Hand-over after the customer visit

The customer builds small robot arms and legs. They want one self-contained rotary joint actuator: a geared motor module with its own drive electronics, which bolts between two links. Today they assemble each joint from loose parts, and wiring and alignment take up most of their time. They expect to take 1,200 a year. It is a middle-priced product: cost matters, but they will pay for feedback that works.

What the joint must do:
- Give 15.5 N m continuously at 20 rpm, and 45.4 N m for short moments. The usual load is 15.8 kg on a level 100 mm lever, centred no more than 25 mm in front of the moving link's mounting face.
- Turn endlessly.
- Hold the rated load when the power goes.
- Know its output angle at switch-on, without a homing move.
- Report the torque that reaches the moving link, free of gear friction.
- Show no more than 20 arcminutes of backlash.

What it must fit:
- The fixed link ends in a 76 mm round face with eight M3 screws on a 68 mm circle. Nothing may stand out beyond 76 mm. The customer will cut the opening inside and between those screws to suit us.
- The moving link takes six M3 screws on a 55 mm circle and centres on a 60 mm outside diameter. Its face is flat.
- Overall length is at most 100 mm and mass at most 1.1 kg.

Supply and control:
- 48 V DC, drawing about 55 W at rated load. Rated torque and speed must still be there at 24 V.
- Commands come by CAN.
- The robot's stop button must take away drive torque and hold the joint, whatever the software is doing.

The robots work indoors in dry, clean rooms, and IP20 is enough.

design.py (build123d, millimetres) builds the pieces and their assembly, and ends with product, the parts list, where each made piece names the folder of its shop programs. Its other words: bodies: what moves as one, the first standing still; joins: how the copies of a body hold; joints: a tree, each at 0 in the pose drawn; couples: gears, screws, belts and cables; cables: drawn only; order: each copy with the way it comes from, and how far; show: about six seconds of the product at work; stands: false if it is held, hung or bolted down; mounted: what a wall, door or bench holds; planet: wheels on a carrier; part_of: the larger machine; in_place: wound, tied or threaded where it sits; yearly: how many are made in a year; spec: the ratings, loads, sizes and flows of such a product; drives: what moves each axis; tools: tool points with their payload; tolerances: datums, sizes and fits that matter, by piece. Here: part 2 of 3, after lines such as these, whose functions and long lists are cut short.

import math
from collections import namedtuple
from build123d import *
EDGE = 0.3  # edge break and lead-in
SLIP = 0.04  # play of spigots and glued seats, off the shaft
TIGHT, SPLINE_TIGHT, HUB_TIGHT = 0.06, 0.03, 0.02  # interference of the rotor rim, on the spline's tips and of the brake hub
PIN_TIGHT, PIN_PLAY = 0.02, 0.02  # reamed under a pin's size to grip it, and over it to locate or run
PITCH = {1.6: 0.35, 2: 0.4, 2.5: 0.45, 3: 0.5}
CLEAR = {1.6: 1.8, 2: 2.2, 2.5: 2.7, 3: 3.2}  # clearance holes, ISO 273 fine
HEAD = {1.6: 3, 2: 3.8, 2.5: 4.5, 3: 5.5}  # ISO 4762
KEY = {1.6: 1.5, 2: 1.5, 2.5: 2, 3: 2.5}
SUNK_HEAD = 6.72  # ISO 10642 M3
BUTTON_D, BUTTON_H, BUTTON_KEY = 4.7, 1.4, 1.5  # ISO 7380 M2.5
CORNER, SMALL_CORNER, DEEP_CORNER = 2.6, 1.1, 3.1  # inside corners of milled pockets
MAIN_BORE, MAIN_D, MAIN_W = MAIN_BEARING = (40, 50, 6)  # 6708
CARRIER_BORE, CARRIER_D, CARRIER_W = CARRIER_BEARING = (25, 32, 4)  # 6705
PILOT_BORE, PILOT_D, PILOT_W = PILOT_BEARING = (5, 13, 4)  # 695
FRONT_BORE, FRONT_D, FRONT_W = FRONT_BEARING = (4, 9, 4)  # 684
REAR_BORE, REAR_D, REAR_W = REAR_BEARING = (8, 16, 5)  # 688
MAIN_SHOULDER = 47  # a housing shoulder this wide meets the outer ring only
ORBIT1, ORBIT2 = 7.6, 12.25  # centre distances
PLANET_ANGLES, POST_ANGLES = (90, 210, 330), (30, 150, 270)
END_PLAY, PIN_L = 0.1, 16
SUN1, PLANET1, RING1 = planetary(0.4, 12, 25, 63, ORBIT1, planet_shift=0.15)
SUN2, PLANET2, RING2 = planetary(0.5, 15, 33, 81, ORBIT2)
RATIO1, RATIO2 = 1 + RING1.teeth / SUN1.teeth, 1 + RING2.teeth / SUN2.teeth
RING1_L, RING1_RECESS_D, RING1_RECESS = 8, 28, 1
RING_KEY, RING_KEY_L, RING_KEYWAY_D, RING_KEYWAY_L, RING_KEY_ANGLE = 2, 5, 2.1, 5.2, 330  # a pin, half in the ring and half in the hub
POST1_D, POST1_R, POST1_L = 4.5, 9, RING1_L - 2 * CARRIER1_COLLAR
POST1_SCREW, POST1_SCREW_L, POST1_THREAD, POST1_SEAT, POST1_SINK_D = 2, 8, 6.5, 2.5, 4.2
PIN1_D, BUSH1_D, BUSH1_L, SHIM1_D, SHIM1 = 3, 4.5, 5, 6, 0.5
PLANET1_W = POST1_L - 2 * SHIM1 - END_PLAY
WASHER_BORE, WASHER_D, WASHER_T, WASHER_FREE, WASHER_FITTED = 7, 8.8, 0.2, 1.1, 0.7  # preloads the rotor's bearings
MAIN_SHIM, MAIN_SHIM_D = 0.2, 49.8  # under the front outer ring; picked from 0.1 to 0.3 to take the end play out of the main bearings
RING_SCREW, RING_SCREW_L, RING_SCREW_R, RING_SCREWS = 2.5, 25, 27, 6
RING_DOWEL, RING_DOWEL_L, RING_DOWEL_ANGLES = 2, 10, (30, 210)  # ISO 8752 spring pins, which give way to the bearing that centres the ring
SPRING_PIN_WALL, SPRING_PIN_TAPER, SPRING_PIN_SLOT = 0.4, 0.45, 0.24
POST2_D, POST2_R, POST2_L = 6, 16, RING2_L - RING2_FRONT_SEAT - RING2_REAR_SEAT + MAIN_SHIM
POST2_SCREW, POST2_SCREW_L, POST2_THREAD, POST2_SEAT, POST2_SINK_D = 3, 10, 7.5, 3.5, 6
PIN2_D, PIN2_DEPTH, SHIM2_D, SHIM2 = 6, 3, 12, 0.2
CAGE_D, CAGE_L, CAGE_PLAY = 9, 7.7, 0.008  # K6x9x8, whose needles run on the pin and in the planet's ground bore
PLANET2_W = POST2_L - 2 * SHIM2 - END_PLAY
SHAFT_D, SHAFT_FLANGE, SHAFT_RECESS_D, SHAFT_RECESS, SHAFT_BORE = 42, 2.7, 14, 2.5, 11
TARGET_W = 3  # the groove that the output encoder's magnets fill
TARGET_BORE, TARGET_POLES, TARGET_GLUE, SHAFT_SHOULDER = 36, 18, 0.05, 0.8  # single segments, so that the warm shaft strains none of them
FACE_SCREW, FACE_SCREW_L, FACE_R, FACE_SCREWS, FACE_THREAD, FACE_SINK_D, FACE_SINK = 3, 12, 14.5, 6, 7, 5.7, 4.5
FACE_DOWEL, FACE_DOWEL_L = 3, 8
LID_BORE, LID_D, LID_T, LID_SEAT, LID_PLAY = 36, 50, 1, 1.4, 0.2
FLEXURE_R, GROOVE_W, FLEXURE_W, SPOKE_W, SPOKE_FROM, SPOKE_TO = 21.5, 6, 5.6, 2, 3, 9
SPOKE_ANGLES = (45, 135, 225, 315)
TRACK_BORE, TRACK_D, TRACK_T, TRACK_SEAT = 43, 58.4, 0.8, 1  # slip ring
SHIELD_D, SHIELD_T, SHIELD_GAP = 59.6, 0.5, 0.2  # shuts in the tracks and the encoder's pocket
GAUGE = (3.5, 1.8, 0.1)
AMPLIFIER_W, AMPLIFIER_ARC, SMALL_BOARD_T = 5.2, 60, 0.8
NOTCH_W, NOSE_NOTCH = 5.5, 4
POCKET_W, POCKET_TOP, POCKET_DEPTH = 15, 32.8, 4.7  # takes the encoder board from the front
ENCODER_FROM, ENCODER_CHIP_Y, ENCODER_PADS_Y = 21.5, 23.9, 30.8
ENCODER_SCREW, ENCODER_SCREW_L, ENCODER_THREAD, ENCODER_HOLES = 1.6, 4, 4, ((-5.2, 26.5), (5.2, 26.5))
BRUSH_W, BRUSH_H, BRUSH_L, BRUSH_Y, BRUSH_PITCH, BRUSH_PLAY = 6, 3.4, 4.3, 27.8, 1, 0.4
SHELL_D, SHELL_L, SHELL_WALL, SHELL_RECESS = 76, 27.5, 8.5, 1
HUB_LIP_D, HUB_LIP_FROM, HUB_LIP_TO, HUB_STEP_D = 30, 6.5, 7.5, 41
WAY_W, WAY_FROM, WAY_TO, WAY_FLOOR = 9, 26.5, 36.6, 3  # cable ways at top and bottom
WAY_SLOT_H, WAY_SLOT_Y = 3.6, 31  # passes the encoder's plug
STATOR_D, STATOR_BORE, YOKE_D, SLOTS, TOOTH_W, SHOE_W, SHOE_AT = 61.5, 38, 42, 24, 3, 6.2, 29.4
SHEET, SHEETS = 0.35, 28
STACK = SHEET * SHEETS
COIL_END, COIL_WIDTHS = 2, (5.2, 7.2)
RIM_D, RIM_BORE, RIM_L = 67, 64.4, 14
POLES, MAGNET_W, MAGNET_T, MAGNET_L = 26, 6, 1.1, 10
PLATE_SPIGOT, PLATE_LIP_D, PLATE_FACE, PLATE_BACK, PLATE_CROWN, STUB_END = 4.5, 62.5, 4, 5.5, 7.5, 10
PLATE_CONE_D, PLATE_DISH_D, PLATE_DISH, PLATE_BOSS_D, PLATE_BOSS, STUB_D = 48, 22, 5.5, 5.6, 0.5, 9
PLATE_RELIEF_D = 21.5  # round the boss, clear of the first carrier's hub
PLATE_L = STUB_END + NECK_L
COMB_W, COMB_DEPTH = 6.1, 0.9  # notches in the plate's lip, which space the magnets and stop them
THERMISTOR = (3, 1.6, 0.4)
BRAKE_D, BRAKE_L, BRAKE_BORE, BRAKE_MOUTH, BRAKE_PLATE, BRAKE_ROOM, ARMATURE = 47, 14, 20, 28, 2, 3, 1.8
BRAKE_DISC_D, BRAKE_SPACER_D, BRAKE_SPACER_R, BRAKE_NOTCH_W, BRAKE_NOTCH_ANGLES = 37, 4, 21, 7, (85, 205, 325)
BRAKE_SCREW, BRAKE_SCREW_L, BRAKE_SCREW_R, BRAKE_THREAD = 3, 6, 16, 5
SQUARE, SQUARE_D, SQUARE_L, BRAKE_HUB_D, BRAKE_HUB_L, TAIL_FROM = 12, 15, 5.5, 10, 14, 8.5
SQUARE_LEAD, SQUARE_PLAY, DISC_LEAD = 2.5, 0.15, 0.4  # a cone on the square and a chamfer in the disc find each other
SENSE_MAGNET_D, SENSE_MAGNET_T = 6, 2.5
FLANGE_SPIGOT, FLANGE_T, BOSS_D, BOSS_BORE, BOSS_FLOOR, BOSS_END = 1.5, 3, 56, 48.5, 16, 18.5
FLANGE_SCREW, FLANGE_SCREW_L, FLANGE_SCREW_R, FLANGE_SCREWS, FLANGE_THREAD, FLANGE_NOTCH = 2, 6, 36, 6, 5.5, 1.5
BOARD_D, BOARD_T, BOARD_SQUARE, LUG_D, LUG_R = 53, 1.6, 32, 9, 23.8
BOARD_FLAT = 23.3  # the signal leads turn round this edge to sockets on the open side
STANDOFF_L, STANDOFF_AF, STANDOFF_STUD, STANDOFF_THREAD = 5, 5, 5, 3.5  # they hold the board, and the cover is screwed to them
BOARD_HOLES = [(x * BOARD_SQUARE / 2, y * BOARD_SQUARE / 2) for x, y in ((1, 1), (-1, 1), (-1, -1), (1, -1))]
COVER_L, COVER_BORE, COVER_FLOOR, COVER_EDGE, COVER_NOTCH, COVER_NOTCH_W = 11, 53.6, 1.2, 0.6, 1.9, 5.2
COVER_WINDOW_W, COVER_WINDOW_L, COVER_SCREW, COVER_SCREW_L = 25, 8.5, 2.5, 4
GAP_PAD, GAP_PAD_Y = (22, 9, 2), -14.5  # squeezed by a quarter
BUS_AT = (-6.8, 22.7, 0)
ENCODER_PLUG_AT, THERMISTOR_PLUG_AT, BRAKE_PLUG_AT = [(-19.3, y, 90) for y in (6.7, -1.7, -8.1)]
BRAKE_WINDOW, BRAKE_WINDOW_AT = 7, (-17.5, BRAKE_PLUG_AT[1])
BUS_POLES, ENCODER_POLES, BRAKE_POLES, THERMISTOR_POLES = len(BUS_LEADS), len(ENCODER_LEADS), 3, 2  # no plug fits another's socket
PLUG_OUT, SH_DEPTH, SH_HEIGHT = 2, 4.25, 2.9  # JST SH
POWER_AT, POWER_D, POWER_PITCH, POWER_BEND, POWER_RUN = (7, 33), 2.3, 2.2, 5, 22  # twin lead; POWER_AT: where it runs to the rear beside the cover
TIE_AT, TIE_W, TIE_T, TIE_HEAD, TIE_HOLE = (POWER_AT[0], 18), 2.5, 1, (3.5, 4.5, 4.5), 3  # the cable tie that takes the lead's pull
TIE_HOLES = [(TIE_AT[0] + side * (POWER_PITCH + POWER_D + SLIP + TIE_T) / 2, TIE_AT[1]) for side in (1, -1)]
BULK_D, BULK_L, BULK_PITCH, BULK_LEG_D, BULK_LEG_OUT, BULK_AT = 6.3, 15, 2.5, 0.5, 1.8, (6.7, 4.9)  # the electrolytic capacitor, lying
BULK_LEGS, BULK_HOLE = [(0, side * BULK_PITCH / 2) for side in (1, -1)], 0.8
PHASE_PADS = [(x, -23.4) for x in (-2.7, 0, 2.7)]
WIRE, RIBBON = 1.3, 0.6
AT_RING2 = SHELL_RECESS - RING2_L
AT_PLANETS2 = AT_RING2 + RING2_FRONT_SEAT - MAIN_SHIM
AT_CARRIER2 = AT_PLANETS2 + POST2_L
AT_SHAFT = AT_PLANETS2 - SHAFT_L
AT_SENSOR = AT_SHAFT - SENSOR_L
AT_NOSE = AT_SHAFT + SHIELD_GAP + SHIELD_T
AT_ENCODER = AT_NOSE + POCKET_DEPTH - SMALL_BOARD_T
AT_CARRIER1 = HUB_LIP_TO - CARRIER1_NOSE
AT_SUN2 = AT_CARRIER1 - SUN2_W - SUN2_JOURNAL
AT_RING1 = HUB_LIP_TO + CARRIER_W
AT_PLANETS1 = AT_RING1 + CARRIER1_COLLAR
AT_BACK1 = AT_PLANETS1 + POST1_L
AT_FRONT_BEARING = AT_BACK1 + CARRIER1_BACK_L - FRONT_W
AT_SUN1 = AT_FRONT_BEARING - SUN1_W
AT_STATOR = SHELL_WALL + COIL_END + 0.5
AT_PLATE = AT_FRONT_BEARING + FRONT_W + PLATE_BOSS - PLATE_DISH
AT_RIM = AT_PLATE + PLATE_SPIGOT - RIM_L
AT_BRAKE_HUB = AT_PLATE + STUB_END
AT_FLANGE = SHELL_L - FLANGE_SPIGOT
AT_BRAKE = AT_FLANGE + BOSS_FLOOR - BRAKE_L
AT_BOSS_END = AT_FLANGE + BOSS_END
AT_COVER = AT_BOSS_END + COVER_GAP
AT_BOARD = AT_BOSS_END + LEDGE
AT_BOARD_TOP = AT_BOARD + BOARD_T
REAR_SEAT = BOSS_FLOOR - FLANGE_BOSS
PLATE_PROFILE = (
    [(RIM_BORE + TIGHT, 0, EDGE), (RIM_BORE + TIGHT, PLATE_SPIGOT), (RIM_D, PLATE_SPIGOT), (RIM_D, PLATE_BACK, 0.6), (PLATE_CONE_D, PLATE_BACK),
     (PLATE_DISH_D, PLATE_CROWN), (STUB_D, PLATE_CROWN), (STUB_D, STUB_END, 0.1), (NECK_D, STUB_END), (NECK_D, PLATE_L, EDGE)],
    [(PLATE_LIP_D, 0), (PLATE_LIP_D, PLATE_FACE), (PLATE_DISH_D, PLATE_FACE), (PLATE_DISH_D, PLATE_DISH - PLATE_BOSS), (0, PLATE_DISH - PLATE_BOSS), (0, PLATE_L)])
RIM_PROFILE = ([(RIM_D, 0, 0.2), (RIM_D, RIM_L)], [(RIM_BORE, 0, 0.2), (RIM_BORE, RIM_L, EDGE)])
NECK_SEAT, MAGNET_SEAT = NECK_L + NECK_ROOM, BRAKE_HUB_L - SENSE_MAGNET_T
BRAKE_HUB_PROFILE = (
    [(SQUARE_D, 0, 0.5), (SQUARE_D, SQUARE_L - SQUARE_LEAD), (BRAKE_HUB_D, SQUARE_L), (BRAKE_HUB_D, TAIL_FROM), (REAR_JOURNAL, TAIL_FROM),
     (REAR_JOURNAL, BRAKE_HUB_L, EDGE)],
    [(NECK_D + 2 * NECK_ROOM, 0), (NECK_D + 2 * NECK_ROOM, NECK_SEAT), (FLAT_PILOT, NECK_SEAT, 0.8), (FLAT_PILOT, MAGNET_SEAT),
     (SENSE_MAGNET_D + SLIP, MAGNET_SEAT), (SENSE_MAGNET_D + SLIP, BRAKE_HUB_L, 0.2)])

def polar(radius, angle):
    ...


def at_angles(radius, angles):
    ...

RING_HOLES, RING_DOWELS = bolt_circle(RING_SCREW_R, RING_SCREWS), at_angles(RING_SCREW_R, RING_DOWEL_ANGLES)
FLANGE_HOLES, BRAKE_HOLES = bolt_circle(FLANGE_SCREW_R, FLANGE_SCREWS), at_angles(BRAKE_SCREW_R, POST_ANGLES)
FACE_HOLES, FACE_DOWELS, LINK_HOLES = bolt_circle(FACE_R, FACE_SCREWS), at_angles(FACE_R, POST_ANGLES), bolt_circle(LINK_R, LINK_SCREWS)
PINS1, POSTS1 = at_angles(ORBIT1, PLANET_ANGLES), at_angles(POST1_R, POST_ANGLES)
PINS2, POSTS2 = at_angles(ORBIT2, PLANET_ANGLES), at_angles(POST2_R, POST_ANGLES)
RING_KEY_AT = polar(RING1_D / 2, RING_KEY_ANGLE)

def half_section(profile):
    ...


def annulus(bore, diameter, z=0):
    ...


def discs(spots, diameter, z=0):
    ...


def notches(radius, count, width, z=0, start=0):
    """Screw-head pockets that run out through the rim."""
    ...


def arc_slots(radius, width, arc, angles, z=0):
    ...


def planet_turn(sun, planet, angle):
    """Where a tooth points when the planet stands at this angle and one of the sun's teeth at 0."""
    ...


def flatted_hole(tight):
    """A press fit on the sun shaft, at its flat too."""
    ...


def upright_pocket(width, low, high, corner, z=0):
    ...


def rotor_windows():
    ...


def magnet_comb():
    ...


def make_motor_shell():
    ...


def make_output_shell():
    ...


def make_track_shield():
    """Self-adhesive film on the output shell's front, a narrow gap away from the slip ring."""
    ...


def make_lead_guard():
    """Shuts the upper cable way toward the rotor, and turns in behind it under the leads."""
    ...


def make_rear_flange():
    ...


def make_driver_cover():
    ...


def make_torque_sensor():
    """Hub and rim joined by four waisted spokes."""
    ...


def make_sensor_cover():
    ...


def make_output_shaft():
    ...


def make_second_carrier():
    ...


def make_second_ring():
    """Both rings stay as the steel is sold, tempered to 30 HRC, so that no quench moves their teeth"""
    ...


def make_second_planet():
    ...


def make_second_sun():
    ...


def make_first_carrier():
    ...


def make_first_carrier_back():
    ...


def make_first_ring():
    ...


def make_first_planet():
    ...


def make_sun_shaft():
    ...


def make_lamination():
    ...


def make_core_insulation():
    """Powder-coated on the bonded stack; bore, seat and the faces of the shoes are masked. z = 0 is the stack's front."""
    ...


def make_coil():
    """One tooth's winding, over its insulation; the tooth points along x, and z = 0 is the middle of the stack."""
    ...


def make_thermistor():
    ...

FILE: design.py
def make_rotor_rim():
    with BuildPart() as rim:
        revolve(half_section(RIM_PROFILE), Axis.Z)
    return rim.part


def make_rotor_magnet():
    with BuildPart() as magnet:
        with BuildSketch():
            add(annulus(RIM_BORE - 2 * MAGNET_T, RIM_BORE - SLIP))
            Rectangle(RIM_D, MAGNET_W, align=(Align.MIN, Align.CENTER), mode=Mode.INTERSECT)
        extrude(amount=MAGNET_L)
    return magnet.part


def make_rotor_plate():
    with BuildPart() as plate:
        revolve(half_section(PLATE_PROFILE), Axis.Z)
        extrude(annulus(PLATE_BOSS_D, PLATE_RELIEF_D), PLATE_DISH, mode=Mode.SUBTRACT)  # leaves a boss for the bearing's inner ring
        extrude(rotor_windows(), PLATE_L, mode=Mode.SUBTRACT)
        extrude(magnet_comb(), COMB_DEPTH, mode=Mode.SUBTRACT)
        extrude(flatted_hole(PIN_TIGHT), PLATE_L, mode=Mode.SUBTRACT)
    return plate.part


# ---------------------------------------------------------------- brake
def make_brake_hub():
    """Drives the friction disc and carries the rear bearing and the encoder's magnet, so it is of non-magnetic steel."""
    with BuildPart() as hub:
        revolve(half_section(BRAKE_HUB_PROFILE), Axis.Z)
        Box(SQUARE, SQUARE, 2 * BRAKE_HUB_L, mode=Mode.INTERSECT)
        extrude(flatted_hole(HUB_TIGHT), MAGNET_SEAT, mode=Mode.SUBTRACT)
    return hub.part


def make_brake_body():
    """Front plate, spacers, armature and coil body of the bought brake."""
    armature = BRAKE_PLATE + BRAKE_ROOM
    with BuildPart() as brake:
        extrude(annulus(BRAKE_MOUTH, BRAKE_D), BRAKE_PLATE)
        extrude(annulus(BRAKE_BORE, BRAKE_D, armature), BRAKE_L - armature)
        chamfer(brake.faces().sort_by(Axis.Z)[-1].edges(), EDGE)
        extrude(annulus(BRAKE_D - 4, BRAKE_D, armature + ARMATURE), 0.2, mode=Mode.SUBTRACT)  # air gap
        extrude(discs(at_angles(BRAKE_SPACER_R, [a + 60 for a in BRAKE_NOTCH_ANGLES]), BRAKE_SPACER_D, BRAKE_PLATE), BRAKE_ROOM)
        extrude(notches(BRAKE_SPACER_R + 1, len(BRAKE_NOTCH_ANGLES), BRAKE_NOTCH_W, start=BRAKE_NOTCH_ANGLES[0]), armature + ARMATURE, mode=Mode.SUBTRACT)
        extrude(discs(at_angles(BRAKE_SPACER_R, BRAKE_NOTCH_ANGLES), BRAKE_SPACER_D, BRAKE_PLATE), BRAKE_ROOM + ARMATURE + 0.2)  # armature guides
        extrude(discs(BRAKE_HOLES, BRAKE_SCREW, BRAKE_L), -BRAKE_THREAD, mode=Mode.SUBTRACT)
    return brake.part


def make_brake_disc():
    with BuildPart() as disc:
        with BuildSketch():
            Circle(BRAKE_DISC_D / 2)
            Rectangle(SQUARE + SQUARE_PLAY, SQUARE + SQUARE_PLAY, mode=Mode.SUBTRACT)
        extrude(amount=BRAKE_ROOM - END_PLAY)
        chamfer(disc.faces().sort_by(Axis.Z)[0].inner_wires()[0].edges(), DISC_LEAD)
    return disc.part


# ---------------------------------------------------------------- boards and electric parts
def make_driver_board():
    with BuildPart() as board:
        with BuildSketch():
            Circle(BOARD_D / 2)
            add(discs(BOARD_HOLES, CLEAR[COVER_SCREW]), mode=Mode.SUBTRACT)
            add(discs(TIE_HOLES, TIE_HOLE), mode=Mode.SUBTRACT)
            add(discs([(BULK_AT[0] + x, BULK_AT[1] + y) for x, y in BULK_LEGS], BULK_HOLE), mode=Mode.SUBTRACT)
            with Locations((-BOARD_FLAT, 0)):
                Rectangle(BOARD_D, BOARD_D, align=(Align.MAX, Align.CENTER), mode=Mode.SUBTRACT)
        extrude(amount=BOARD_T)
    return board.part


def make_encoder_board():
    with BuildPart() as board:
        extrude(upright_pocket(POCKET_W - 0.4, ENCODER_FROM, POCKET_TOP - 0.2, CORNER), SMALL_BOARD_T)
        extrude(discs(ENCODER_HOLES, CLEAR[ENCODER_SCREW]), SMALL_BOARD_T, mode=Mode.SUBTRACT)
    return board.part


def make_amplifier_board():
    with BuildPart() as board:
        extrude(arc_slots(FLEXURE_R, AMPLIFIER_W, AMPLIFIER_ARC, [90]), SMALL_BOARD_T)
    return board.part


def make_brush_block():
    """Its back lies on z = 0."""
    reach = AT_ENCODER - (AT_SHAFT - TRACK_SEAT + TRACK_T)
    with BuildPart() as block:
        with BuildSketch():
            RectangleRounded(BRUSH_W, BRUSH_H, 1)
        extrude(amount=-BRUSH_L)
        with BuildSketch():
            with GridLocations(0, BRUSH_PITCH, 1, 3):
                Rectangle(BRUSH_W / 3, BRUSH_PITCH / 3)
        extrude(amount=-reach)
    return block.part


def make_track_disc():
    with BuildPart() as disc:
        extrude(annulus(TRACK_BORE, TRACK_D - 0.1), TRACK_T)
    return disc.part


def make_strain_gauge():
    with BuildPart() as gauge:
        Box(*GAUGE, align=(Align.CENTER, Align.CENTER, Align.MAX))
    return gauge.part


def make_encoder_segment():
    """One pole of the output encoder's ring, centred on x, with a glue line under and beside it; z = 0 is the groove's front."""
    arc = 360 / TARGET_POLES - math.degrees(4 * TARGET_GLUE / TARGET_BORE)
    with BuildPart() as segment:
        with BuildSketch(Plane.XZ.rotated((0, 0, -arc / 2))):
            with Locations((SHAFT_D / 2, TARGET_W / 2)):
                Rectangle((SHAFT_D - TARGET_BORE) / 2 - TARGET_GLUE, TARGET_W - 2 * TARGET_GLUE, align=(Align.MAX, Align.CENTER))
        revolve(axis=Axis.Z, revolution_arc=arc)
    return segment.part


def make_encoder_magnet():
    with BuildPart() as magnet:
        Cylinder(SENSE_MAGNET_D / 2, SENSE_MAGNET_T, align=(Align.CENTER, Align.CENTER, Align.MIN))
        chamfer(magnet.edges().filter_by(GeomType.CIRCLE), 0.2)
    return magnet.part


def make_gap_pad():
    with BuildPart() as pad:
        Box(*GAP_PAD, align=(Align.CENTER, Align.CENTER, Align.MIN))
    return pad.part


def make_power_lead():
    """As far as the cover's back, which is z = 0; placed flipped, it runs down beside the cover and turns in to lie on the driver board."""
    drop = AT_COVER + COVER_L - AT_BOARD_TOP - POWER_D / 2
    with BuildPart() as twin:
        with BuildLine() as way:
            FilletPolyline((0, 0, 0), (0, 0, drop), (0, -POWER_RUN, drop), radius=POWER_BEND)
        sweep(discs([(-POWER_PITCH / 2, 0), (POWER_PITCH / 2, 0)], POWER_D), way.line)
    return twin.part


def make_lead_tie():
    """Closed round the power lead and through the driver board, whose open side is z = 0."""
    width, height = POWER_PITCH + POWER_D + SLIP, POWER_D + SLIP + BOARD_T
    with BuildPart() as tie:
        with BuildSketch(Plane.XZ):
            with Locations((0, height / 2 - BOARD_T)):
                RectangleRounded(width + 2 * TIE_T, height + 2 * TIE_T, TIE_T)
                Rectangle(width, height, mode=Mode.SUBTRACT)
        extrude(amount=TIE_W / 2, both=True)
        with Locations((-width / 2, 0, 0)):
            Box(*TIE_HEAD, align=(Align.MAX, Align.CENTER, Align.MIN))
    return tie.part


def make_bulk_capacitor():
    """Lying along x on z = 0, with its legs bent down at x = 0."""
    with BuildPart() as capacitor:
        with BuildSketch(Plane.YZ.offset(BULK_LEG_OUT)):
            with Locations((0, BULK_D / 2)):
                Circle(BULK_D / 2)
        extrude(amount=BULK_L)
        fillet(capacitor.edges().filter_by(GeomType.CIRCLE), 0.5)
        for x, y in BULK_LEGS:
            with BuildLine() as leg:
                FilletPolyline((x, y, -BOARD_T), (x, y, BULK_D / 2), (BULK_LEG_OUT, y, BULK_D / 2), radius=2 * BULK_LEG_D)
            sweep(discs([(x, y)], BULK_LEG_D, -BOARD_T), leg.line)
    return capacitor.part


def make_sh_socket(poles):
    """A side-entry wire socket, lying on z = 0 with its mouth at y = 0 and a keying rib inside."""
    width = poles + 2
    with BuildPart() as socket:
        Box(width, SH_DEPTH, SH_HEIGHT, align=(Align.CENTER, Align.MAX, Align.MIN))
        with Locations((0, 0, SH_HEIGHT / 2)):
            Box(width - 1.2, SH_DEPTH - 1.25, SH_HEIGHT - 1, align=(Align.CENTER, Align.MAX, Align.CENTER), mode=Mode.SUBTRACT)
        with Locations((width / 2 - 0.6, 0, 0.5)):
            Box(0.4, SH_DEPTH, 0.5, align=(Align.MAX, Align.MAX, Align.MIN))
    return socket.part


def make_sh_plug(poles):
    with BuildPart() as plug:
        Box(poles + 1, PLUG_OUT, SH_HEIGHT - 0.1, align=(Align.CENTER, Align.MIN, Align.MIN))
        Box(poles + 1, SH_DEPTH, SH_HEIGHT - 0.1, align=(Align.CENTER, Align.MAX, Align.MIN))
        add(make_sh_socket(poles), mode=Mode.SUBTRACT)  # a friction fit in its socket
    return plug.part


# ---------------------------------------------------------------- standard parts
def make_inner_ring(bore, outside, width):
    land = bore + (outside - bore) * 0.32
    with BuildPart() as ring:
        revolve(half_section(([(land, 0), (land, width)], [(bore, 0, 0.2), (bore, width, 0.2)])), Axis.Z)
    return ring.part


def make_outer_ring(bore, outside, width):
    """With both seals, which lie 0.3 below its faces."""
    land, lip = outside - (outside - bore) * 0.32, bore + (outside - bore) * 0.32 + 0.1
    inside = [(land, 0), (land, 0.3), (lip, 0.3), (lip, width - 0.3), (land, width - 0.3), (land, width)]
    with BuildPart() as ring:
        revolve(half_section(([(outside, 0, 0.2), (outside, width, 0.2)], inside)), Axis.Z)
    return ring.part


def make_sleeve(bore, outside, length, edge=0):
    with BuildPart() as sleeve:
        revolve(half_section(([(outside, 0, edge), (outside, length, edge)], [(bore, 0, edge), (bore, length, edge)])), Axis.Z)
    return sleeve.part


def make_spring_washer():
    """Bowed to its free height."""
    with BuildPart() as washer:
        with BuildSketch(Plane.XZ):
            with BuildLine():
                ThreePointArc((-WASHER_D / 2, 0), (0, WASHER_FREE - WASHER_T), (WASHER_D / 2, 0))
                ThreePointArc((-WASHER_D / 2, WASHER_T), (0, WASHER_FREE), (WASHER_D / 2, WASHER_T))
                for x in (-WASHER_D / 2, WASHER_D / 2):
                    Line((x, 0), (x, WASHER_T))
            make_face()
        extrude(amount=WASHER_D, both=True)
        extrude(annulus(WASHER_BORE, WASHER_D - 0.02), WASHER_FREE, mode=Mode.INTERSECT)
    return washer.part


def make_dowel(diameter, length):
    with BuildPart() as dowel:
        Cylinder(diameter / 2, length, align=(Align.CENTER, Align.CENTER, Align.MIN))
        chamfer(dowel.edges().filter_by(GeomType.CIRCLE), EDGE)
    return dowel.part


def make_spring_pin():
    """As fitted, with its slot toward -y."""
    with BuildPart() as pin:
        ends = RING_DOWEL - SPRING_PIN_WALL
        outside = [(ends, 0), (RING_DOWEL, SPRING_PIN_TAPER), (RING_DOWEL, RING_DOWEL_L - SPRING_PIN_TAPER), (ends, RING_DOWEL_L)]
        revolve(half_section((outside, [(RING_DOWEL - 2 * SPRING_PIN_WALL, z) for z in (0, RING_DOWEL_L)])), Axis.Z)
        Box(SPRING_PIN_SLOT, RING_DOWEL, RING_DOWEL_L, align=(Align.CENTER, Align.MAX, Align.MIN), mode=Mode.SUBTRACT)
    return pin.part


def hexagon(across_flats, z):
    with BuildSketch(Plane.XY.offset(z)) as socket:
        RegularPolygon(across_flats / 2, 6, major_radius=False)
    return socket.sketch


def make_cap_screw(size, length):
    outside = [(size, -length, 0.12 * size), (size, 0), (HEAD[size], 0), (HEAD[size], size, 0.1 * size)]
    with BuildPart() as screw:
        revolve(half_section((outside, [(0, -length), (0, size)])), Axis.Z)
        extrude(hexagon(KEY[size], size), -0.55 * size, mode=Mode.SUBTRACT)
    return screw.part


def make_button_screw(size, length):
    head_r, top_r = BUTTON_D / 2, 0.39 * size
    with BuildPart() as screw:
        with BuildSketch(Plane.XZ):
            with BuildLine():
                Polyline((top_r, BUTTON_H), (0, BUTTON_H), (0, -length), (0.38 * size, -length), (size / 2, 0.12 * size - length), (size / 2, 0), (head_r, 0), (head_r, 0.15 * BUTTON_H))
                RadiusArc((head_r, 0.15 * BUTTON_H), (top_r, BUTTON_H), -size)
            make_face()
        revolve(axis=Axis.Z)
        extrude(hexagon(BUTTON_KEY, BUTTON_H), -0.6 * BUTTON_H, mode=Mode.SUBTRACT)
    return screw.part


def make_sunk_screw(size, length):
    outside = [(size, -length, EDGE), (size, (size - SUNK_HEAD) / 2), (SUNK_HEAD, 0)]
    with BuildPart() as screw:
        revolve(half_section((outside, [(0, -length), (0, 0)])), Axis.Z)
        extrude(hexagon(2, 0), -1.3, mode=Mode.SUBTRACT)
    return screw.part


def make_standoff():
    """Male-female; its hexagon stands on z = 0."""
    corners, neck, undercut = 1.18 * STANDOFF_AF, COVER_SCREW - 1.3 * PITCH[COVER_SCREW], 1.5 * PITCH[COVER_SCREW]
    outside = [(COVER_SCREW, -STANDOFF_STUD, EDGE), (COVER_SCREW, -undercut), (neck, -undercut), (neck, 0), (corners, 0, 0.4), (corners, STANDOFF_L, 0.4)]
    inside = [(0, -STANDOFF_STUD), (0, STANDOFF_L - STANDOFF_THREAD), (COVER_SCREW, STANDOFF_L - STANDOFF_THREAD), (COVER_SCREW, STANDOFF_L)]
    with BuildPart() as standoff:
        revolve(half_section((outside, inside)), Axis.Z)
        extrude(hexagon(STANDOFF_AF, -STANDOFF_STUD), STANDOFF_STUD + STANDOFF_L, mode=Mode.INTERSECT)
    return standoff.part


# ---------------------------------------------------------------- placing
AXIS = Plane.YZ.location * Pos(0, SHELL_D / 2)  # the centre line runs along +x, with the output to the left
FLIP = Rot(0, 180, 0)


def place(station, spot=(0, 0), turn=0):
    return AXIS * Pos(*spot, station) * Rot(0, 0, turn)


def socket_place(mouth):
    return place(AT_BOARD_TOP, mouth[:2], mouth[2])


def point(station, x=0, y=0):
    return [station, x, y + SHELL_D / 2]


def planet_places(station, orbit, sun, planet):
    return [place(station + END_PLAY / 2, polar(orbit, a), planet_turn(sun, planet, a)) for a in PLANET_ANGLES]


TARGET_ANGLES = [360 * k / TARGET_POLES for k in range(TARGET_POLES)]
THERMISTOR_ANGLE, THERMISTOR_R = 90 + 180 / SLOTS, 25
AT_COIL = AT_STATOR - COIL_END
AT_TRACKS = AT_SHAFT - TRACK_SEAT

if __name__ == "__main__":
    main_inner, main_outer = make_inner_ring(*MAIN_BEARING), make_outer_ring(*MAIN_BEARING)
    carrier_inner, carrier_outer = make_inner_ring(*CARRIER_BEARING), make_outer_ring(*CARRIER_BEARING)
    lamination, coil, magnet, gauge = make_lamination(), make_coil(), make_rotor_magnet(), make_strain_gauge()
    planet1, bush1 = make_first_planet(), make_sleeve(PIN1_D + PIN_PLAY, BUSH1_D, BUSH1_L, 0.15)
    planet2, cage = make_second_planet(), make_sleeve(PIN2_D + CAGE_PLAY, CAGE_D, CAGE_L, 0.2)
    pin1, shim1 = make_dowel(PIN1_D, PIN_L), make_sleeve(PIN1_D + 0.06, SHIM1_D, SHIM1)
    pin2, shim2 = make_dowel(PIN2_D, PIN_L), make_sleeve(PIN2_D + 0.06, SHIM2_D, SHIM2)
    planets1, planets2 = planet_places(AT_PLANETS1 + SHIM1, ORBIT1, SUN1, PLANET1), planet_places(AT_PLANETS2 + SHIM2, ORBIT2, SUN2, PLANET2)
    main_stations, carrier_stations = (AT_PLANETS2 - MAIN_W, AT_CARRIER2), (HUB_LIP_TO, AT_RING1 + RING1_L)
    segment, guard = make_encoder_segment(), make_lead_guard()

    assembly = Compound(children=[
        place(0) * make_motor_shell(),  # Motor shell-1
        place(AT_NOSE) * make_output_shell(),  # Output shell-1
        place(AT_NOSE - SHIELD_T) * make_track_shield(),  # Track shield-1
        *[place(SHELL_WALL, turn=a) * guard for a in (0, 180)],  # Lead guard
        place(AT_FLANGE) * make_rear_flange(),  # Rear flange-1
        place(AT_COVER) * make_driver_cover(),  # Driver cover-1
        *[place(AT_NOSE + NOSE_NOTCH, s) * FLIP * make_cap_screw(RING_SCREW, RING_SCREW_L) for s in RING_HOLES],  # Shell screw
        *[place(SHELL_L + FLANGE_T - FLANGE_NOTCH, s) * make_cap_screw(FLANGE_SCREW, FLANGE_SCREW_L) for s in FLANGE_HOLES],  # Flange screw
        *[place(AT_COVER + COVER_L - COVER_NOTCH, s) * make_button_screw(COVER_SCREW, COVER_SCREW_L) for s in BOARD_HOLES],  # Cover screw
        place(AT_SENSOR) * make_torque_sensor(),  # Torque sensor-1
        place(AT_SENSOR + LID_SEAT - LID_T) * make_sensor_cover(),  # Sensor cover-1
        *[place(AT_SENSOR + SPOKE_FROM, polar(FLEXURE_R, a), a) * gauge for a in SPOKE_ANGLES],  # Strain gauge
        place(AT_TRACKS) * make_track_disc(),  # Track disc-1
        place(AT_TRACKS) * FLIP * make_amplifier_board(),  # Amplifier board-1
        *[place(AT_SENSOR + FACE_SINK, s) * FLIP * make_cap_screw(FACE_SCREW, FACE_SCREW_L) for s in FACE_HOLES],  # Sensor screw
        *[place(AT_SHAFT - FACE_DOWEL_L / 2, s) * make_dowel(FACE_DOWEL, FACE_DOWEL_L) for s in FACE_DOWELS],  # Sensor dowel
        place(AT_SHAFT) * make_output_shaft(),  # Output shaft-1
        *[place(AT_SHAFT + SHAFT_FLANGE, turn=a) * segment for a in TARGET_ANGLES],  # Encoder segment
        place(AT_PLANETS2) * make_sleeve(MAIN_SHOULDER, MAIN_SHIM_D, MAIN_SHIM),  # Main shim-1
        place(AT_ENCODER) * make_encoder_board(),  # Encoder board-1
        place(AT_ENCODER, (0, BRUSH_Y)) * make_brush_block(),  # Brush block-1
        *[place(AT_ENCODER, s) * FLIP * make_cap_screw(ENCODER_SCREW, ENCODER_SCREW_L) for s in ENCODER_HOLES],  # Encoder screw

        *[place(s) * main_inner for s in main_stations],  # Main bearing inner ring
        *[place(s) * main_outer for s in main_stations],  # Main bearing outer ring
        place(AT_SHAFT + SHAFT_RECESS) * make_inner_ring(*PILOT_BEARING),  # Pilot bearing inner ring-1
        place(AT_SHAFT + SHAFT_RECESS) * make_outer_ring(*PILOT_BEARING),  # Pilot bearing outer ring-1
        place(AT_RING2) * make_second_ring(),  # Second ring-1
        *[place(SHELL_RECESS - RING_DOWEL_L / 2, s, a) * make_spring_pin() for s, a in zip(RING_DOWELS, RING_DOWEL_ANGLES)],  # Ring dowel
        place(AT_CARRIER2) * make_second_carrier(),  # Second carrier-1
        *[p * planet2 for p in planets2],  # Second planet
        *[p * Pos(0, 0, (PLANET2_W - CAGE_L) / 2) * cage for p in planets2],  # Needle cage
        *[place(AT_PLANETS2 - PIN2_DEPTH, s) * pin2 for s in PINS2],  # Second pin
        *[place(z, s) * shim2 for z in (AT_PLANETS2, AT_CARRIER2 - SHIM2) for s in PINS2],  # Second shim
        *[place(AT_CARRIER2 + POST2_SEAT, s) * make_cap_screw(POST2_SCREW, POST2_SCREW_L) for s in POSTS2],  # Second carrier screw
        place(AT_SUN2) * make_second_sun(),  # Second sun-1
        place(AT_CARRIER1) * make_first_carrier(),  # First carrier-1
        place(AT_BACK1) * make_first_carrier_back(),  # First carrier back-1
        place(AT_FRONT_BEARING - WASHER_FREE) * make_spring_washer(),  # Spring washer-1
        place(AT_RING1) * make_first_ring(),  # First ring-1
        place(AT_RING1 + RING1_L - RING_KEY_L, RING_KEY_AT) * make_dowel(RING_KEY, RING_KEY_L),  # Ring key-1
        *[p * planet1 for p in planets1],  # First planet
        *[p * Pos(0, 0, (PLANET1_W - BUSH1_L) / 2) * bush1 for p in planets1],  # First bush
        *[place(HUB_LIP_TO, s) * pin1 for s in PINS1],  # First pin
        *[place(z, s) * shim1 for z in (AT_PLANETS1, AT_BACK1 - SHIM1) for s in PINS1],  # First shim
        *[place(AT_PLANETS1 - POST1_SEAT, s) * FLIP * make_cap_screw(POST1_SCREW, POST1_SCREW_L) for s in POSTS1],  # First carrier screw
        *[place(s) * carrier_inner for s in carrier_stations],  # Carrier bearing inner ring
        *[place(s) * carrier_outer for s in carrier_stations],  # Carrier bearing outer ring
        *[place(AT_STATOR + k * SHEET) * lamination for k in range(SHEETS)],  # Lamination
        place(AT_STATOR) * make_core_insulation(),  # Core insulation-1
        *[place(AT_STATOR + STACK / 2, turn=(k + 0.5) * 360 / SLOTS) * coil for k in range(SLOTS)],  # Coil
        place(AT_COIL, polar(THERMISTOR_R, THERMISTOR_ANGLE), THERMISTOR_ANGLE) * make_thermistor(),  # Thermistor-1
        place(AT_SUN1) * make_sun_shaft(),  # Sun shaft-1
        place(AT_PLATE) * make_rotor_plate(),  # Rotor plate-1
        place(AT_RIM) * make_rotor_rim(),  # Rotor rim-1
        *[place(AT_STATOR + (STACK - MAGNET_L) / 2, turn=k * 360 / POLES) * magnet for k in range(POLES)],  # Rotor magnet
        place(AT_FRONT_BEARING) * make_inner_ring(*FRONT_BEARING),  # Front bearing inner ring-1
        place(AT_FRONT_BEARING) * make_outer_ring(*FRONT_BEARING),  # Front bearing outer ring-1
        place(AT_FLANGE + REAR_SEAT) * make_inner_ring(*REAR_BEARING),  # Rear bearing inner ring-1
        place(AT_FLANGE + REAR_SEAT) * make_outer_ring(*REAR_BEARING),  # Rear bearing outer ring-1
        place(AT_BRAKE_HUB) * make_brake_hub(),  # Brake hub-1
        place(AT_BRAKE_HUB + MAGNET_SEAT) * make_encoder_magnet(),  # Encoder magnet-1
        place(AT_BRAKE) * make_brake_body(),  # Brake body-1
        place(AT_BRAKE + BRAKE_PLATE + END_PLAY / 2) * make_brake_disc(),  # Brake disc-1
        *[place(AT_BOSS_END, s) * make_sunk_screw(BRAKE_SCREW, BRAKE_SCREW_L) for s in BRAKE_HOLES],  # Brake screw
        place(AT_BOSS_END, (0, GAP_PAD_Y)) * make_gap_pad(),  # Gap pad-1
        place(AT_BOARD) * make_driver_board(),  # Driver board-1
        *[place(AT_BOARD_TOP, s) * make_standoff() for s in BOARD_HOLES],  # Standoff
        place(AT_BOARD_TOP, BULK_AT) * make_bulk_capacitor(),  # Bulk capacitor-1
        place(AT_COVER + COVER_L, POWER_AT) * FLIP * make_power_lead(),  # Power lead-1
        place(AT_BOARD_TOP, TIE_AT) * make_lead_tie(),  # Lead tie-1
        socket_place(BUS_AT) * make_sh_socket(BUS_POLES),  # Bus socket-1
        socket_place(ENCODER_PLUG_AT) * make_sh_socket(ENCODER_POLES),  # Encoder socket-1
        socket_place(ENCODER_PLUG_AT) * make_sh_plug(ENCODER_POLES),  # Encoder plug-1
        socket_place(THERMISTOR_PLUG_AT) * make_sh_socket(THERMISTOR_POLES),  # Small socket-1
        socket_place(THERMISTOR_PLUG_AT) * make_sh_plug(THERMISTOR_POLES),  # Small plug-1
        socket_place(BRAKE_PLUG_AT) * make_sh_socket(BRAKE_POLES),  # Brake socket-1
        socket_place(BRAKE_PLUG_AT) * make_sh_plug(BRAKE_POLES),  # Brake plug-1
    ])


# ---------------------------------------------------------------- the product
REAR, FRONT = [1, 0, 0], [-1, 0, 0]
RATED, PEAK, RPM = 15.5, 45.4, 20
PLUGS = ("Encoder", "Small", "Brake")
BOARD_PARTS = ["Bulk capacitor-1", "Power lead-1", *[f"{name} socket-1" for name in ("Bus", *PLUGS)]]


def copies(name, last, first=1):
    return [f"{name}-{k}" for k in range(first, last + 1)]


def made(name, material, finish):
    return {name: {"folder": name.lower().replace(" ", "_"), "material": material, "finish": finish}}


def bought(name, what, material, finish, grams, **more):
    return {name: {"bought": what, "material": material, "finish": finish, "grams": grams, **more}}


def screw(name, standard, size, length):
    return {name: {"bought": f"{standard} M{size}x{length}", "finish": "blackened steel"}}


def dowel(name, diameter, fit, length, grams):
    return bought(name, f"hardened dowel pin {diameter} {fit} x {length}, steel", "hardened steel, 60 HRC", "ground steel", grams)


def bearing(name, what, grams):
    return {**bought(f"{name} inner ring", what, "bearing steel", "ground steel", round(0.4 * grams, 1)),
            **bought(f"{name} outer ring", what, "bearing steel", "ground steel", round(0.6 * grams, 1))}


def rings(name, number=1):
    return [f"{name} inner ring-{number}", f"{name} outer ring-{number}"]


def put(names, way, travel):
    return {"put": [names] if isinstance(names, str) else names, "from": way, "travel": travel}


def outward(angle):
    return [0, *(round(v, 4) for v in polar(1, angle))]


def group(name, first, *steps):
    return {"group": name, "steps": [{"put": [first]}, *steps]}


def hinge(name, on, station, spot=(0, 0)):
    return {"name": name, "type": "hinge", "on": on, "moves": name, "at": point(station, *spot), "axis": REAR}


def lead(body, diameter, colour, *waypoints):
    """Waypoints are (station, x, y) and the direction there, in the same order."""
    return {"d": diameter, "finish": colour, "through": [[body, point(*where), list(way)] for where, way in waypoints]}


BACK, FORTH = (1, 0, 0), (-1, 0, 0)
WAY_R, BOSS_WAY_R, CROSSING, BEND = 35.75, 24.7, AT_FLANGE + 1.9, 4.2
UNDER_BOARD, AT_PLUGS, TURN_X = AT_BOARD - 0.8, AT_BOARD_TOP + SH_HEIGHT / 2, -22
FOLD = (AT_PLUGS - UNDER_BOARD) / 2
LINKS_R, AT_LINKS = 20.5, AT_STATOR + STACK + 1


def past_rotor(x, side):
    """Behind the guard, in through the flange and back along the brake; side is 1 at the top and -1 below."""
    return [((AT_RIM, x, side * WAY_R), BACK), ((CROSSING - BEND, x, side * WAY_R), BACK), ((CROSSING, x, side * (WAY_R - BEND)), (0, 0, -side)),
            ((CROSSING, x, side * (BOSS_WAY_R + BEND)), (0, 0, -side)), ((CROSSING + BEND, x, side * BOSS_WAY_R), BACK),
            ((UNDER_BOARD - BEND, x, side * BOSS_WAY_R), BACK)]


def off_winding(x, side):
    start = WAY_R - 2 * BEND + 0.4
    return [((AT_COIL, x, side * start), FORTH), ((AT_COIL - BEND + 0.2, x, side * (start + WAY_R) / 2), (0, 0, side)), ((AT_COIL, x, side * WAY_R), BACK)]


def under_board(x, mouth):
    """From the upper pass, in a quarter turn under the board, to the row of a socket."""
    radius = min(BOSS_WAY_R - BEND - mouth[1], x - mouth[0])
    return [((UNDER_BOARD, x, BOSS_WAY_R - BEND), (0, 0, -1)), ((UNDER_BOARD, x - radius, mouth[1]), (0, -1, 0))]


def into_plug(mouth):
    """Round the board's flat edge and into a plug on its open side."""
    x, y, _ = mouth
    return [((UNDER_BOARD, TURN_X, y), (0, -1, 0)), ((UNDER_BOARD + FOLD, TURN_X - FOLD, y), BACK), ((AT_PLUGS, TURN_X, y), (0, 1, 0)), ((AT_PLUGS, x - PLUG_OUT, y), (0, 1, 0))]


def round_axis(station, angle, sense, radius):
    return (station, *polar(radius, angle)), (0, *polar(1, angle + 90 * sense))


def gauge_lead(angle, radius):
    """From a gauge round the groove under the cover, the shorter way, to the nearer end of the amplifier."""
    sense = 1 if polar(1, angle)[0] > 0 else -1
    end = 90 - sense * AMPLIFIER_ARC / 2
    start = end - sense * ((sense * (end - angle)) % 360)
    groove, steps = AT_SENSOR + SPOKE_FROM - 0.8, int(abs(end - start) // 30)
    return lead("output", 0.3, "red plastic", round_axis(AT_SENSOR + SPOKE_FROM - 0.25, start, sense, radius),
                *[round_axis(groove, start + sense * 30 * k, sense, radius) for k in range(1, steps + 1)],
                ((AT_TRACKS - SMALL_BOARD_T, *polar(radius, end)), BACK))


product = {
    "name": "Planetary joint actuator 76, 40:1, with brake, output encoder and torque sensor",
    "yearly": 1200,
    "part_of": "robot arm or leg",
    "stands": False,
    "mounted": ["Motor shell-1"],
    "pieces": {
        **made("Motor shell", "aluminium 6061-T6", "black anodised"),
        **made("Output shell", "aluminium 6061-T6", "black anodised"),
        **made("Rear flange", "aluminium 6061-T6", "black anodised"),
        **made("Driver cover", "aluminium 6061-T6", "black anodised"),
        **made("Torque sensor", "stainless steel 420", "stainless steel"),
        **made("Sensor cover", "rubber NBR", "black rubber"),
        **made("Output shaft", "aluminium 7075-T6", "aluminium"),
        **made("Second carrier", "aluminium 7075-T6", "aluminium"),
        **made("Second ring", "alloy steel 42CrMo4", "steel"),
        **made("Second planet", "case-hardening steel 16MnCr5", "steel"),
        **made("Second sun", "case-hardening steel 16MnCr5", "steel"),
        **made("First carrier", "aluminium 7075-T6", "aluminium"),
        **made("First carrier back", "aluminium 7075-T6", "aluminium"),
        **made("First ring", "alloy steel 42CrMo4", "steel"),
        **made("First planet", "case-hardening steel 16MnCr5", "steel"),
        **made("Sun shaft", "case-hardening steel 16MnCr5", "steel"),
        **made("Lamination", "electrical steel M270-35A", "steel"),
        **made("Rotor plate", "aluminium 7075-T6", "aluminium"),
        **made("Rotor rim", "mild steel S235", "blackened steel"),
        **made("Brake hub", "stainless steel 303", "stainless steel"),
        **made("Driver board", "FR4", "green plastic"),
        **made("Encoder board", "FR4", "green plastic"),
        **made("Amplifier board", "FR4", "green plastic"),
        **made("Track shield", "PC", "black plastic"),
        **made("Lead guard", "stainless steel 304", "stainless steel"),
        **bearing("Main bearing", "thin section bearing 6708-2RS, 40 x 50 x 6, radial, 2.2 kN", 23),
        **bearing("Carrier bearing", "thin section bearing 6705-2RS, 25 x 32 x 4, radial, 0.8 kN", 7),
        **bearing("Pilot bearing", "BEARING 695", 2.3),
        **bearing("Front bearing", "BEARING 684", 1),
        **bearing("Rear bearing", "BEARING 688", 3.8),
        **bought("First bush", "wrapped composite bush 3 x 4.5 x 5", "mild steel strip with sintered bronze and PTFE lining", "bronze", 0.33),
        **bought("Needle cage", "needle roller bearing, cage assembly K6x9x8 TN, 6 x 9 x 8, 2.6 kN", "bearing steel needles in a polyamide cage", "ground steel", 0.8),
        **bought("First shim", "shim ring 3 x 6 x 0.5, steel, DIN 988", "steel strip, cold rolled", "steel", 0.08),
        **bought("Second shim", "shim ring 6 x 12 x 0.2, steel, DIN 988", "steel strip, cold rolled", "steel", 0.13),
        **bought("Main shim", "precision shim ring 47 x 49.8 x 0.2", "stainless steel strip", "stainless steel", 0.3),
        **bought("Spring washer", "curved spring washer 7 x 8.8 x 0.2, free height 1.1", "spring steel", "blackened steel", 0.05, flexible=True),
        **dowel("First pin", PIN1_D, "h6", PIN_L, 0.88),  # the fits that bush and needle cage ask for
        **dowel("Second pin", PIN2_D, "h5", PIN_L, 3.5),
        **dowel("Ring key", RING_KEY, "m6", RING_KEY_L, 0.12),
        **dowel("Sensor dowel", FACE_DOWEL, "m6", FACE_DOWEL_L, 0.44),
        **bought("Ring dowel", "slotted spring pin ISO 8752 2 x 10, heavy duty, 2.82 kN", "spring steel", "oiled spring steel", 0.146, flexible=True),
        **bought("Standoff", "male-female hexagon standoff M2.5 x 5 + 5, 5 across flats, brass", "brass", "brass", 1,
                 threads=[{"male": male, "d": COVER_SCREW, "pitch": PITCH[COVER_SCREW], "from": [0, 0, start], "to": [0, 0, end]}
                          for male, start, end in ((True, -1.5 * PITCH[COVER_SCREW], -STANDOFF_STUD), (False, STANDOFF_L, STANDOFF_L - STANDOFF_THREAD))]),
        **screw("Shell screw", "ISO4762", RING_SCREW, RING_SCREW_L),
        **screw("Flange screw", "ISO4762", FLANGE_SCREW, FLANGE_SCREW_L),
        **screw("Cover screw", "ISO7380", COVER_SCREW, COVER_SCREW_L),
        **screw("Encoder screw", "ISO4762", ENCODER_SCREW, ENCODER_SCREW_L),
        **screw("First carrier screw", "ISO4762", POST1_SCREW, POST1_SCREW_L),
        **screw("Second carrier screw", "ISO4762", POST2_SCREW, POST2_SCREW_L),
        **screw("Brake screw", "ISO10642", BRAKE_SCREW, BRAKE_SCREW_L),
        **screw("Sensor screw", "ISO4762", FACE_SCREW, FACE_SCREW_L),  # class 12.9
        **bought("Core insulation", "epoxy resin, coating powder for stator slots, class H", "resin", "#a8792b plastic", 2.4),
        **bought("Coil", "enamelled copper winding wire 0.5, class H, 24 turns on a tooth", "copper", "#a8792b paint", 1.5),
        **bought("Rotor magnet", "neodymium arc magnet N45SH, 6 x 1.1 x 10", "neodymium", "nickel", 0.49),
        **bought("Encoder magnet", f"MAGNET {SENSE_MAGNET_D}x{SENSE_MAGNET_T}", "neodymium, magnetised across", "nickel", 0.5),
        **bought("Encoder segment", "neodymium arc magnet N42SH, 36 x 42 x 3, 20 degrees, magnetised radially", "neodymium", "dark grey steel", 0.43),
        **bought("Thermistor", "film thermistor NTC 10k, 200 C", "polyimide", "#c98a2b plastic", 0.005),
        **bought("Brake body", "thin spring-applied brake 0.8 N m, 24 V 5 W, 47 x 14, square 12", "mild steel S235", "zinc steel", 105,
                 threads=[{"male": False, "d": BRAKE_SCREW, "pitch": PITCH[BRAKE_SCREW], "from": [x, y, BRAKE_L], "to": [x, y, BRAKE_L - BRAKE_THREAD]} for x, y in BRAKE_HOLES]),
        **bought("Brake disc", "thin spring-applied brake 0.8 N m, 24 V 5 W, 47 x 14, square 12", "friction lining", "#4a3c2c plastic", 5.5),
        **bought("Strain gauge", "foil shear strain gauge 1 kohm", "polyimide", "#c98a2b plastic", 0.001),
        **bought("Track disc", "flat slip ring track disc 43 x 58, three gold tracks, 1 A", "FR4", "gold", 1.9),
        **bought("Brush block", "slip ring brush block, three gold brushes, 1 A", "PBT-GF30", "#d2d0c8 plastic", 0.2),
        **bought("Gap pad", "thermal gap pad 22 x 9 x 2, 5 W/m K, self-adhesive", "silicone", "light blue rubber", 1.2),
        **bought("Power lead", "twin silicone lead 2 x 0.75 mm2, 60 mm, with XT30U-M plug, 15 A", "silicone", "black rubber", 2.4, flexible=True),
        **bought("Lead tie", "cable tie 2.5 x 100, cut to length", "PA66", "black plastic", 0.2, flexible=True),
        **bought("Bus socket", "JST SH board socket SM08B-SRSS-TB, 1 A", "PA6", "#e8e2d0 plastic", 0.17),
        **bought("Encoder socket", "JST SH board socket SM07B-SRSS-TB, 1 A", "PA6", "#e8e2d0 plastic", 0.15),
        **bought("Encoder plug", "JST SH crimp plug SHR-07V-S, 1 A", "PBT", "white plastic", 0.1),
        **bought("Small socket", "JST SH board socket SM02B-SRSS-TB, 1 A", "PA6", "#e8e2d0 plastic", 0.06),
        **bought("Small plug", "JST SH crimp plug SHR-02V-S, 1 A", "PBT", "white plastic", 0.04),
        **bought("Brake socket", "JST SH board socket SM03B-SRSS-TB, 1 A", "PA6", "#e8e2d0 plastic", 0.08),
        **bought("Brake plug", "JST SH crimp plug SHR-03V-S, 1 A", "PBT", "white plastic", 0.05),
        **bought("Bulk capacitor", "electrolytic capacitor 68 uF 63 V, 105 C, 6.3 x 15", "aluminium", "black plastic", 0.7),
    },
    "bodies": {
        "housing": ["Motor shell-1"],
        "output": ["Output shaft-1", "Second carrier-1", *copies("Encoder segment", TARGET_POLES), "Pilot bearing outer ring-1", *copies("Main bearing inner ring", 2),
                   *copies("Second pin", 3), *copies("Second shim", 6), *copies("Second carrier screw", 3), "Torque sensor-1", "Sensor cover-1",
                   "Track disc-1", "Amplifier board-1", *copies("Strain gauge", 4), *copies("Sensor screw", FACE_SCREWS), *copies("Sensor dowel", 3)],
        "first carrier": ["First carrier-1", "First carrier back-1", "Second sun-1", "Pilot bearing inner ring-1", "Front bearing outer ring-1", "Spring washer-1",
                          *copies("Carrier bearing inner ring", 2), *copies("First pin", 3), *copies("First shim", 6), *copies("First carrier screw", 3)],
        "rotor": ["Sun shaft-1", "Rotor plate-1", "Rotor rim-1", *copies("Rotor magnet", POLES), "Front bearing inner ring-1", "Rear bearing inner ring-1",
                  "Brake hub-1", "Encoder magnet-1", "Brake disc-1"],
        **{f"second planet {k}": [f"Second planet-{k}", f"Needle cage-{k}"] for k in (1, 2, 3)},
        **{f"first planet {k}": [f"First planet-{k}", f"First bush-{k}"] for k in (1, 2, 3)},
    },
    # Every screw goes in with medium threadlocker. The first ring, its key and both carrier bearings slide into the hub with retaining compound,
    # so the thin hub keeps its sizes. So do the planet pins into the carriers' front halves.
    "joins": [
        *[[name, "Motor shell-1", "glue"] for name in ("First ring-1", *copies("Carrier bearing outer ring", 2), *copies("Lead guard", 2))],
        ["Ring key-1", "First ring-1", "glue"],
        *[[name, "Motor shell-1", "press"] for name in copies("Ring dowel", 2)],
        *[[name, "Motor shell-1", "glue"] for name in copies("Lamination", SHEETS)],
        *[[f"Lamination-{k}", f"Lamination-{k + 1}", "glue"] for k in range(1, SHEETS)],
        ["Core insulation-1", "Lamination-1", "glue"],
        *[[name, "Core insulation-1", "glue"] for name in copies("Coil", SLOTS)],  # varnished
        ["Thermistor-1", f"Coil-{SLOTS // 4 + 1}", "glue"],
        *[[name, "Rotor rim-1", "glue"] for name in copies("Rotor magnet", POLES)],
        ["Rotor rim-1", "Rotor plate-1", "press"],  # also wetted with retaining compound
        *[[name, "Sun shaft-1", "press"] for name in ("Rotor plate-1", "Brake hub-1", "Front bearing inner ring-1")],
        ["Encoder magnet-1", "Brake hub-1", "glue"],
        ["Rear bearing outer ring-1", "Rear flange-1", "press"],
        ["First carrier-1", "Second sun-1", "press"],
        ["Pilot bearing inner ring-1", "Second sun-1", "glue"],  # wicked in from the front, once the sun has centred itself among the planets
        ["Carrier bearing inner ring-1", "First carrier-1", "press"],
        *[[name, "First carrier back-1", "press"] for name in ("Carrier bearing inner ring-2", *copies("First pin", 3))],
        *[[name, "Second carrier-1", "press"] for name in ("Main bearing inner ring-2", *copies("Second pin", 3))],
        *[[name, "First carrier-1", "glue"] for name in copies("First pin", 3)],
        *[[f"First bush-{k}", f"First planet-{k}", "press"] for k in (1, 2, 3)],
        *[[name, "Output shaft-1", "press"] for name in ("Main bearing inner ring-1", "Pilot bearing outer ring-1", *copies("Sensor dowel", 3))],
        *[[name, "Output shaft-1", "glue"] for name in (*copies("Second pin", 3), *copies("Encoder segment", TARGET_POLES))],
        ["Track shield-1", "Output shell-1", "glue"],
        *[[name, "Torque sensor-1", "glue"] for name in ("Sensor cover-1", "Track disc-1", *copies("Strain gauge", 4))],
        ["Amplifier board-1", "Track disc-1", "glue"],
        ["Brush block-1", "Encoder board-1", "solder"],
        *[[name, "Driver board-1", "solder"] for name in BOARD_PARTS],
        ["Lead tie-1", "Driver board-1", "press"],  # pulled tight
        *[[f"{name} plug-1", f"{name} socket-1", "press"] for name in PLUGS],
        ["Gap pad-1", "Rear flange-1", "glue"],
    ],
    # Rotor plate and brake hub keep the encoder's magnet timed to the poles, so neither may rock on the sun shaft. One broach cuts both bores.
    "tolerances": {name: {"features": [{"at": [0, -(FRONT_BORE - tight) / 2, z], "size": "H7"}]}
                   for name, tight, z in (("Rotor plate", PIN_TIGHT, PLATE_CROWN), ("Brake hub", HUB_TIGHT, SQUARE_L))},
    "joints": [
        hinge("output", "housing", AT_PLANETS2),
        hinge("first carrier", "housing", AT_RING1),
        hinge("rotor", "housing", AT_FLANGE + REAR_SEAT),
        *[hinge(f"second planet {k}", "output", AT_PLANETS2 + POST2_L / 2, s) for k, s in enumerate(PINS2, 1)],
        *[hinge(f"first planet {k}", "first carrier", AT_PLANETS1 + POST1_L / 2, s) for k, s in enumerate(PINS1, 1)],
    ],
    "couples": [
        *[{"follows": f"second planet {k}", "drive": "output", "ratio": -RING2.teeth / PLANET2.teeth, "planet": True,
           "between": [f"Second planet-{k}", "Second ring-1"]} for k in (1, 2, 3)],
        {"follows": "first carrier", "drive": "output", "ratio": RATIO2, "planet": True, "between": ["Second sun-1", "Second planet-1"]},
        *[{"follows": f"first planet {k}", "drive": "first carrier", "ratio": -RING1.teeth / PLANET1.teeth, "planet": True,
           "between": [f"First planet-{k}", "First ring-1"]} for k in (1, 2, 3)],
        {"follows": "rotor", "drive": "first carrier", "ratio": RATIO1, "planet": True, "between": ["Sun shaft-1", "First planet-1"]},
    ],
    # 0.155 N m/A: 2.9 A and 8.5 A give 0.45 and 1.32 N m at the rotor, through 40:1 at 86 per cent.
    # The brake holds 32 N m at the output: twice the rated torque, and less than the peak.
    "drives": [{"joint": "output", "by": ["Lamination-1", "Rotor rim-1"], "rated": RATED, "peak": PEAK, "speed": 6 * RPM, "brake": True}],
    # The main bearings, 14.5 apart, take a tilting moment of 16 N m in use and 32 N m at most; a link that brings more has a bearing on its far side.
    "tools": [{"on": "Torque sensor-1", "at": point(AT_SENSOR, -100), "payload_kg": 15.8}],
    # Rails: 24 to 48 V, 10 A peak, by the power lead (15 A); 3.3 V, 0.2 A from a 100 V converter; and the stop rail, 24 to 48 V, 0.25 A,
    # with 8 V, 5 mA for the gate drivers made from it. An electrolytic capacitor damps the inlet, and a 600 W surge diode clamps it.
    # The robot's supply is fused, stays connected in a stop and takes back the braking energy. Should it come off, a comparator shuts the bridges at 55 V.
    # Stop: the robot's stop button lies in a fused loop between pins 1 and 3 of the bus socket. That loop alone feeds the stop rail,
    # so opening it takes the power from the gate drivers and the brake, whatever the controller does or the motor feeds back.
    # Motor: three half bridges (100 V, 50 A transistors), 2.9 A rated and 8.5 A peak, by three 0.5 mm2 leads along the lower cable way.
    # Brake: on the stop rail, low-side switch with flyback diode, pulsed to 24 V, 0.21 A, by a twin lead to the brake plug.
    # Winding thermistor: analogue input, by a twin lead along the upper cable way to the small plug.
    # Motor encoder: on the driver board, SPI. Output encoder: 3.3 V and SPI, by the seven-core ribbon along the upper cable way. It reads nine pole
    # pairs from the side (70 mT across, 43 along, trimmed round in the chip); nine against the rotor's forty turns give the absolute angle.
    # Torque sensor: gauges, amplifier, track disc, brush block, encoder board, then the same ribbon and a filter to an analogue input;
    # a resistor feeds the tracks, so that a short across them leaves the 3.3 V standing.
    # Commands: CAN and serial port at the bus socket.
    # The signal leads are threaded with their plugs on, and plugged in on the seated board. The phases are soldered from the top.
    "cables": [
        *[lead("housing", WIRE, colour, *off_winding(x / 2, -1), *past_rotor(x / 2, -1), ((AT_BOARD, x, y), BACK))
          for (x, y), colour in zip(PHASE_PADS, ("red plastic", "yellow plastic", "blue plastic"))],
        lead("housing", WIRE, "#a8792b paint", *[round_axis(AT_LINKS, (k + 0.5) * 360 / SLOTS, 1, LINKS_R) for k in range(SLOTS)]),
        lead("housing", RIBBON, "grey plastic", ((AT_ENCODER + SMALL_BOARD_T, 0, ENCODER_PADS_Y), BACK), ((WAY_FLOOR - 1, -0.7, WAY_SLOT_Y), BACK),
             ((SHELL_WALL, -0.7, WAY_R), BACK), *past_rotor(-0.7, 1), *under_board(-0.7, ENCODER_PLUG_AT), *into_plug(ENCODER_PLUG_AT)),
        lead("housing", RIBBON, "white plastic", ((AT_COIL - 0.4, *polar(THERMISTOR_R + THERMISTOR[0] / 2, THERMISTOR_ANGLE)), (-0.2, 0.7, 0.7)),
             ((AT_COIL - 3, 2.3, WAY_SLOT_Y + 2), (0, 0, 1)), ((SHELL_WALL, 2.3, WAY_R), BACK), *past_rotor(2.3, 1),
             *under_board(2.3, THERMISTOR_PLUG_AT), *into_plug(THERMISTOR_PLUG_AT)),
        lead("housing", RIBBON, "black plastic", ((AT_BRAKE + BRAKE_L, BRAKE_WINDOW_AT[0] + 1, BRAKE_PLUG_AT[1]), BACK),
             ((UNDER_BOARD, BRAKE_WINDOW_AT[0] - 2, BRAKE_PLUG_AT[1]), (0, -1, 0)), *into_plug(BRAKE_PLUG_AT)),
        *[gauge_lead(a, FLEXURE_R + (0.8 if a < 180 else -0.8)) for a in SPOKE_ANGLES],
        lead("output", 0.5, "grey plastic", ((AT_TRACKS - SMALL_BOARD_T, -2, FLEXURE_R + 1.5), FORTH), ((AT_TRACKS - 2.6, 0, FLEXURE_R + 1.8), (0, 1, 0)),
             ((AT_TRACKS, 2, FLEXURE_R + 2.7), BACK)),
    ],
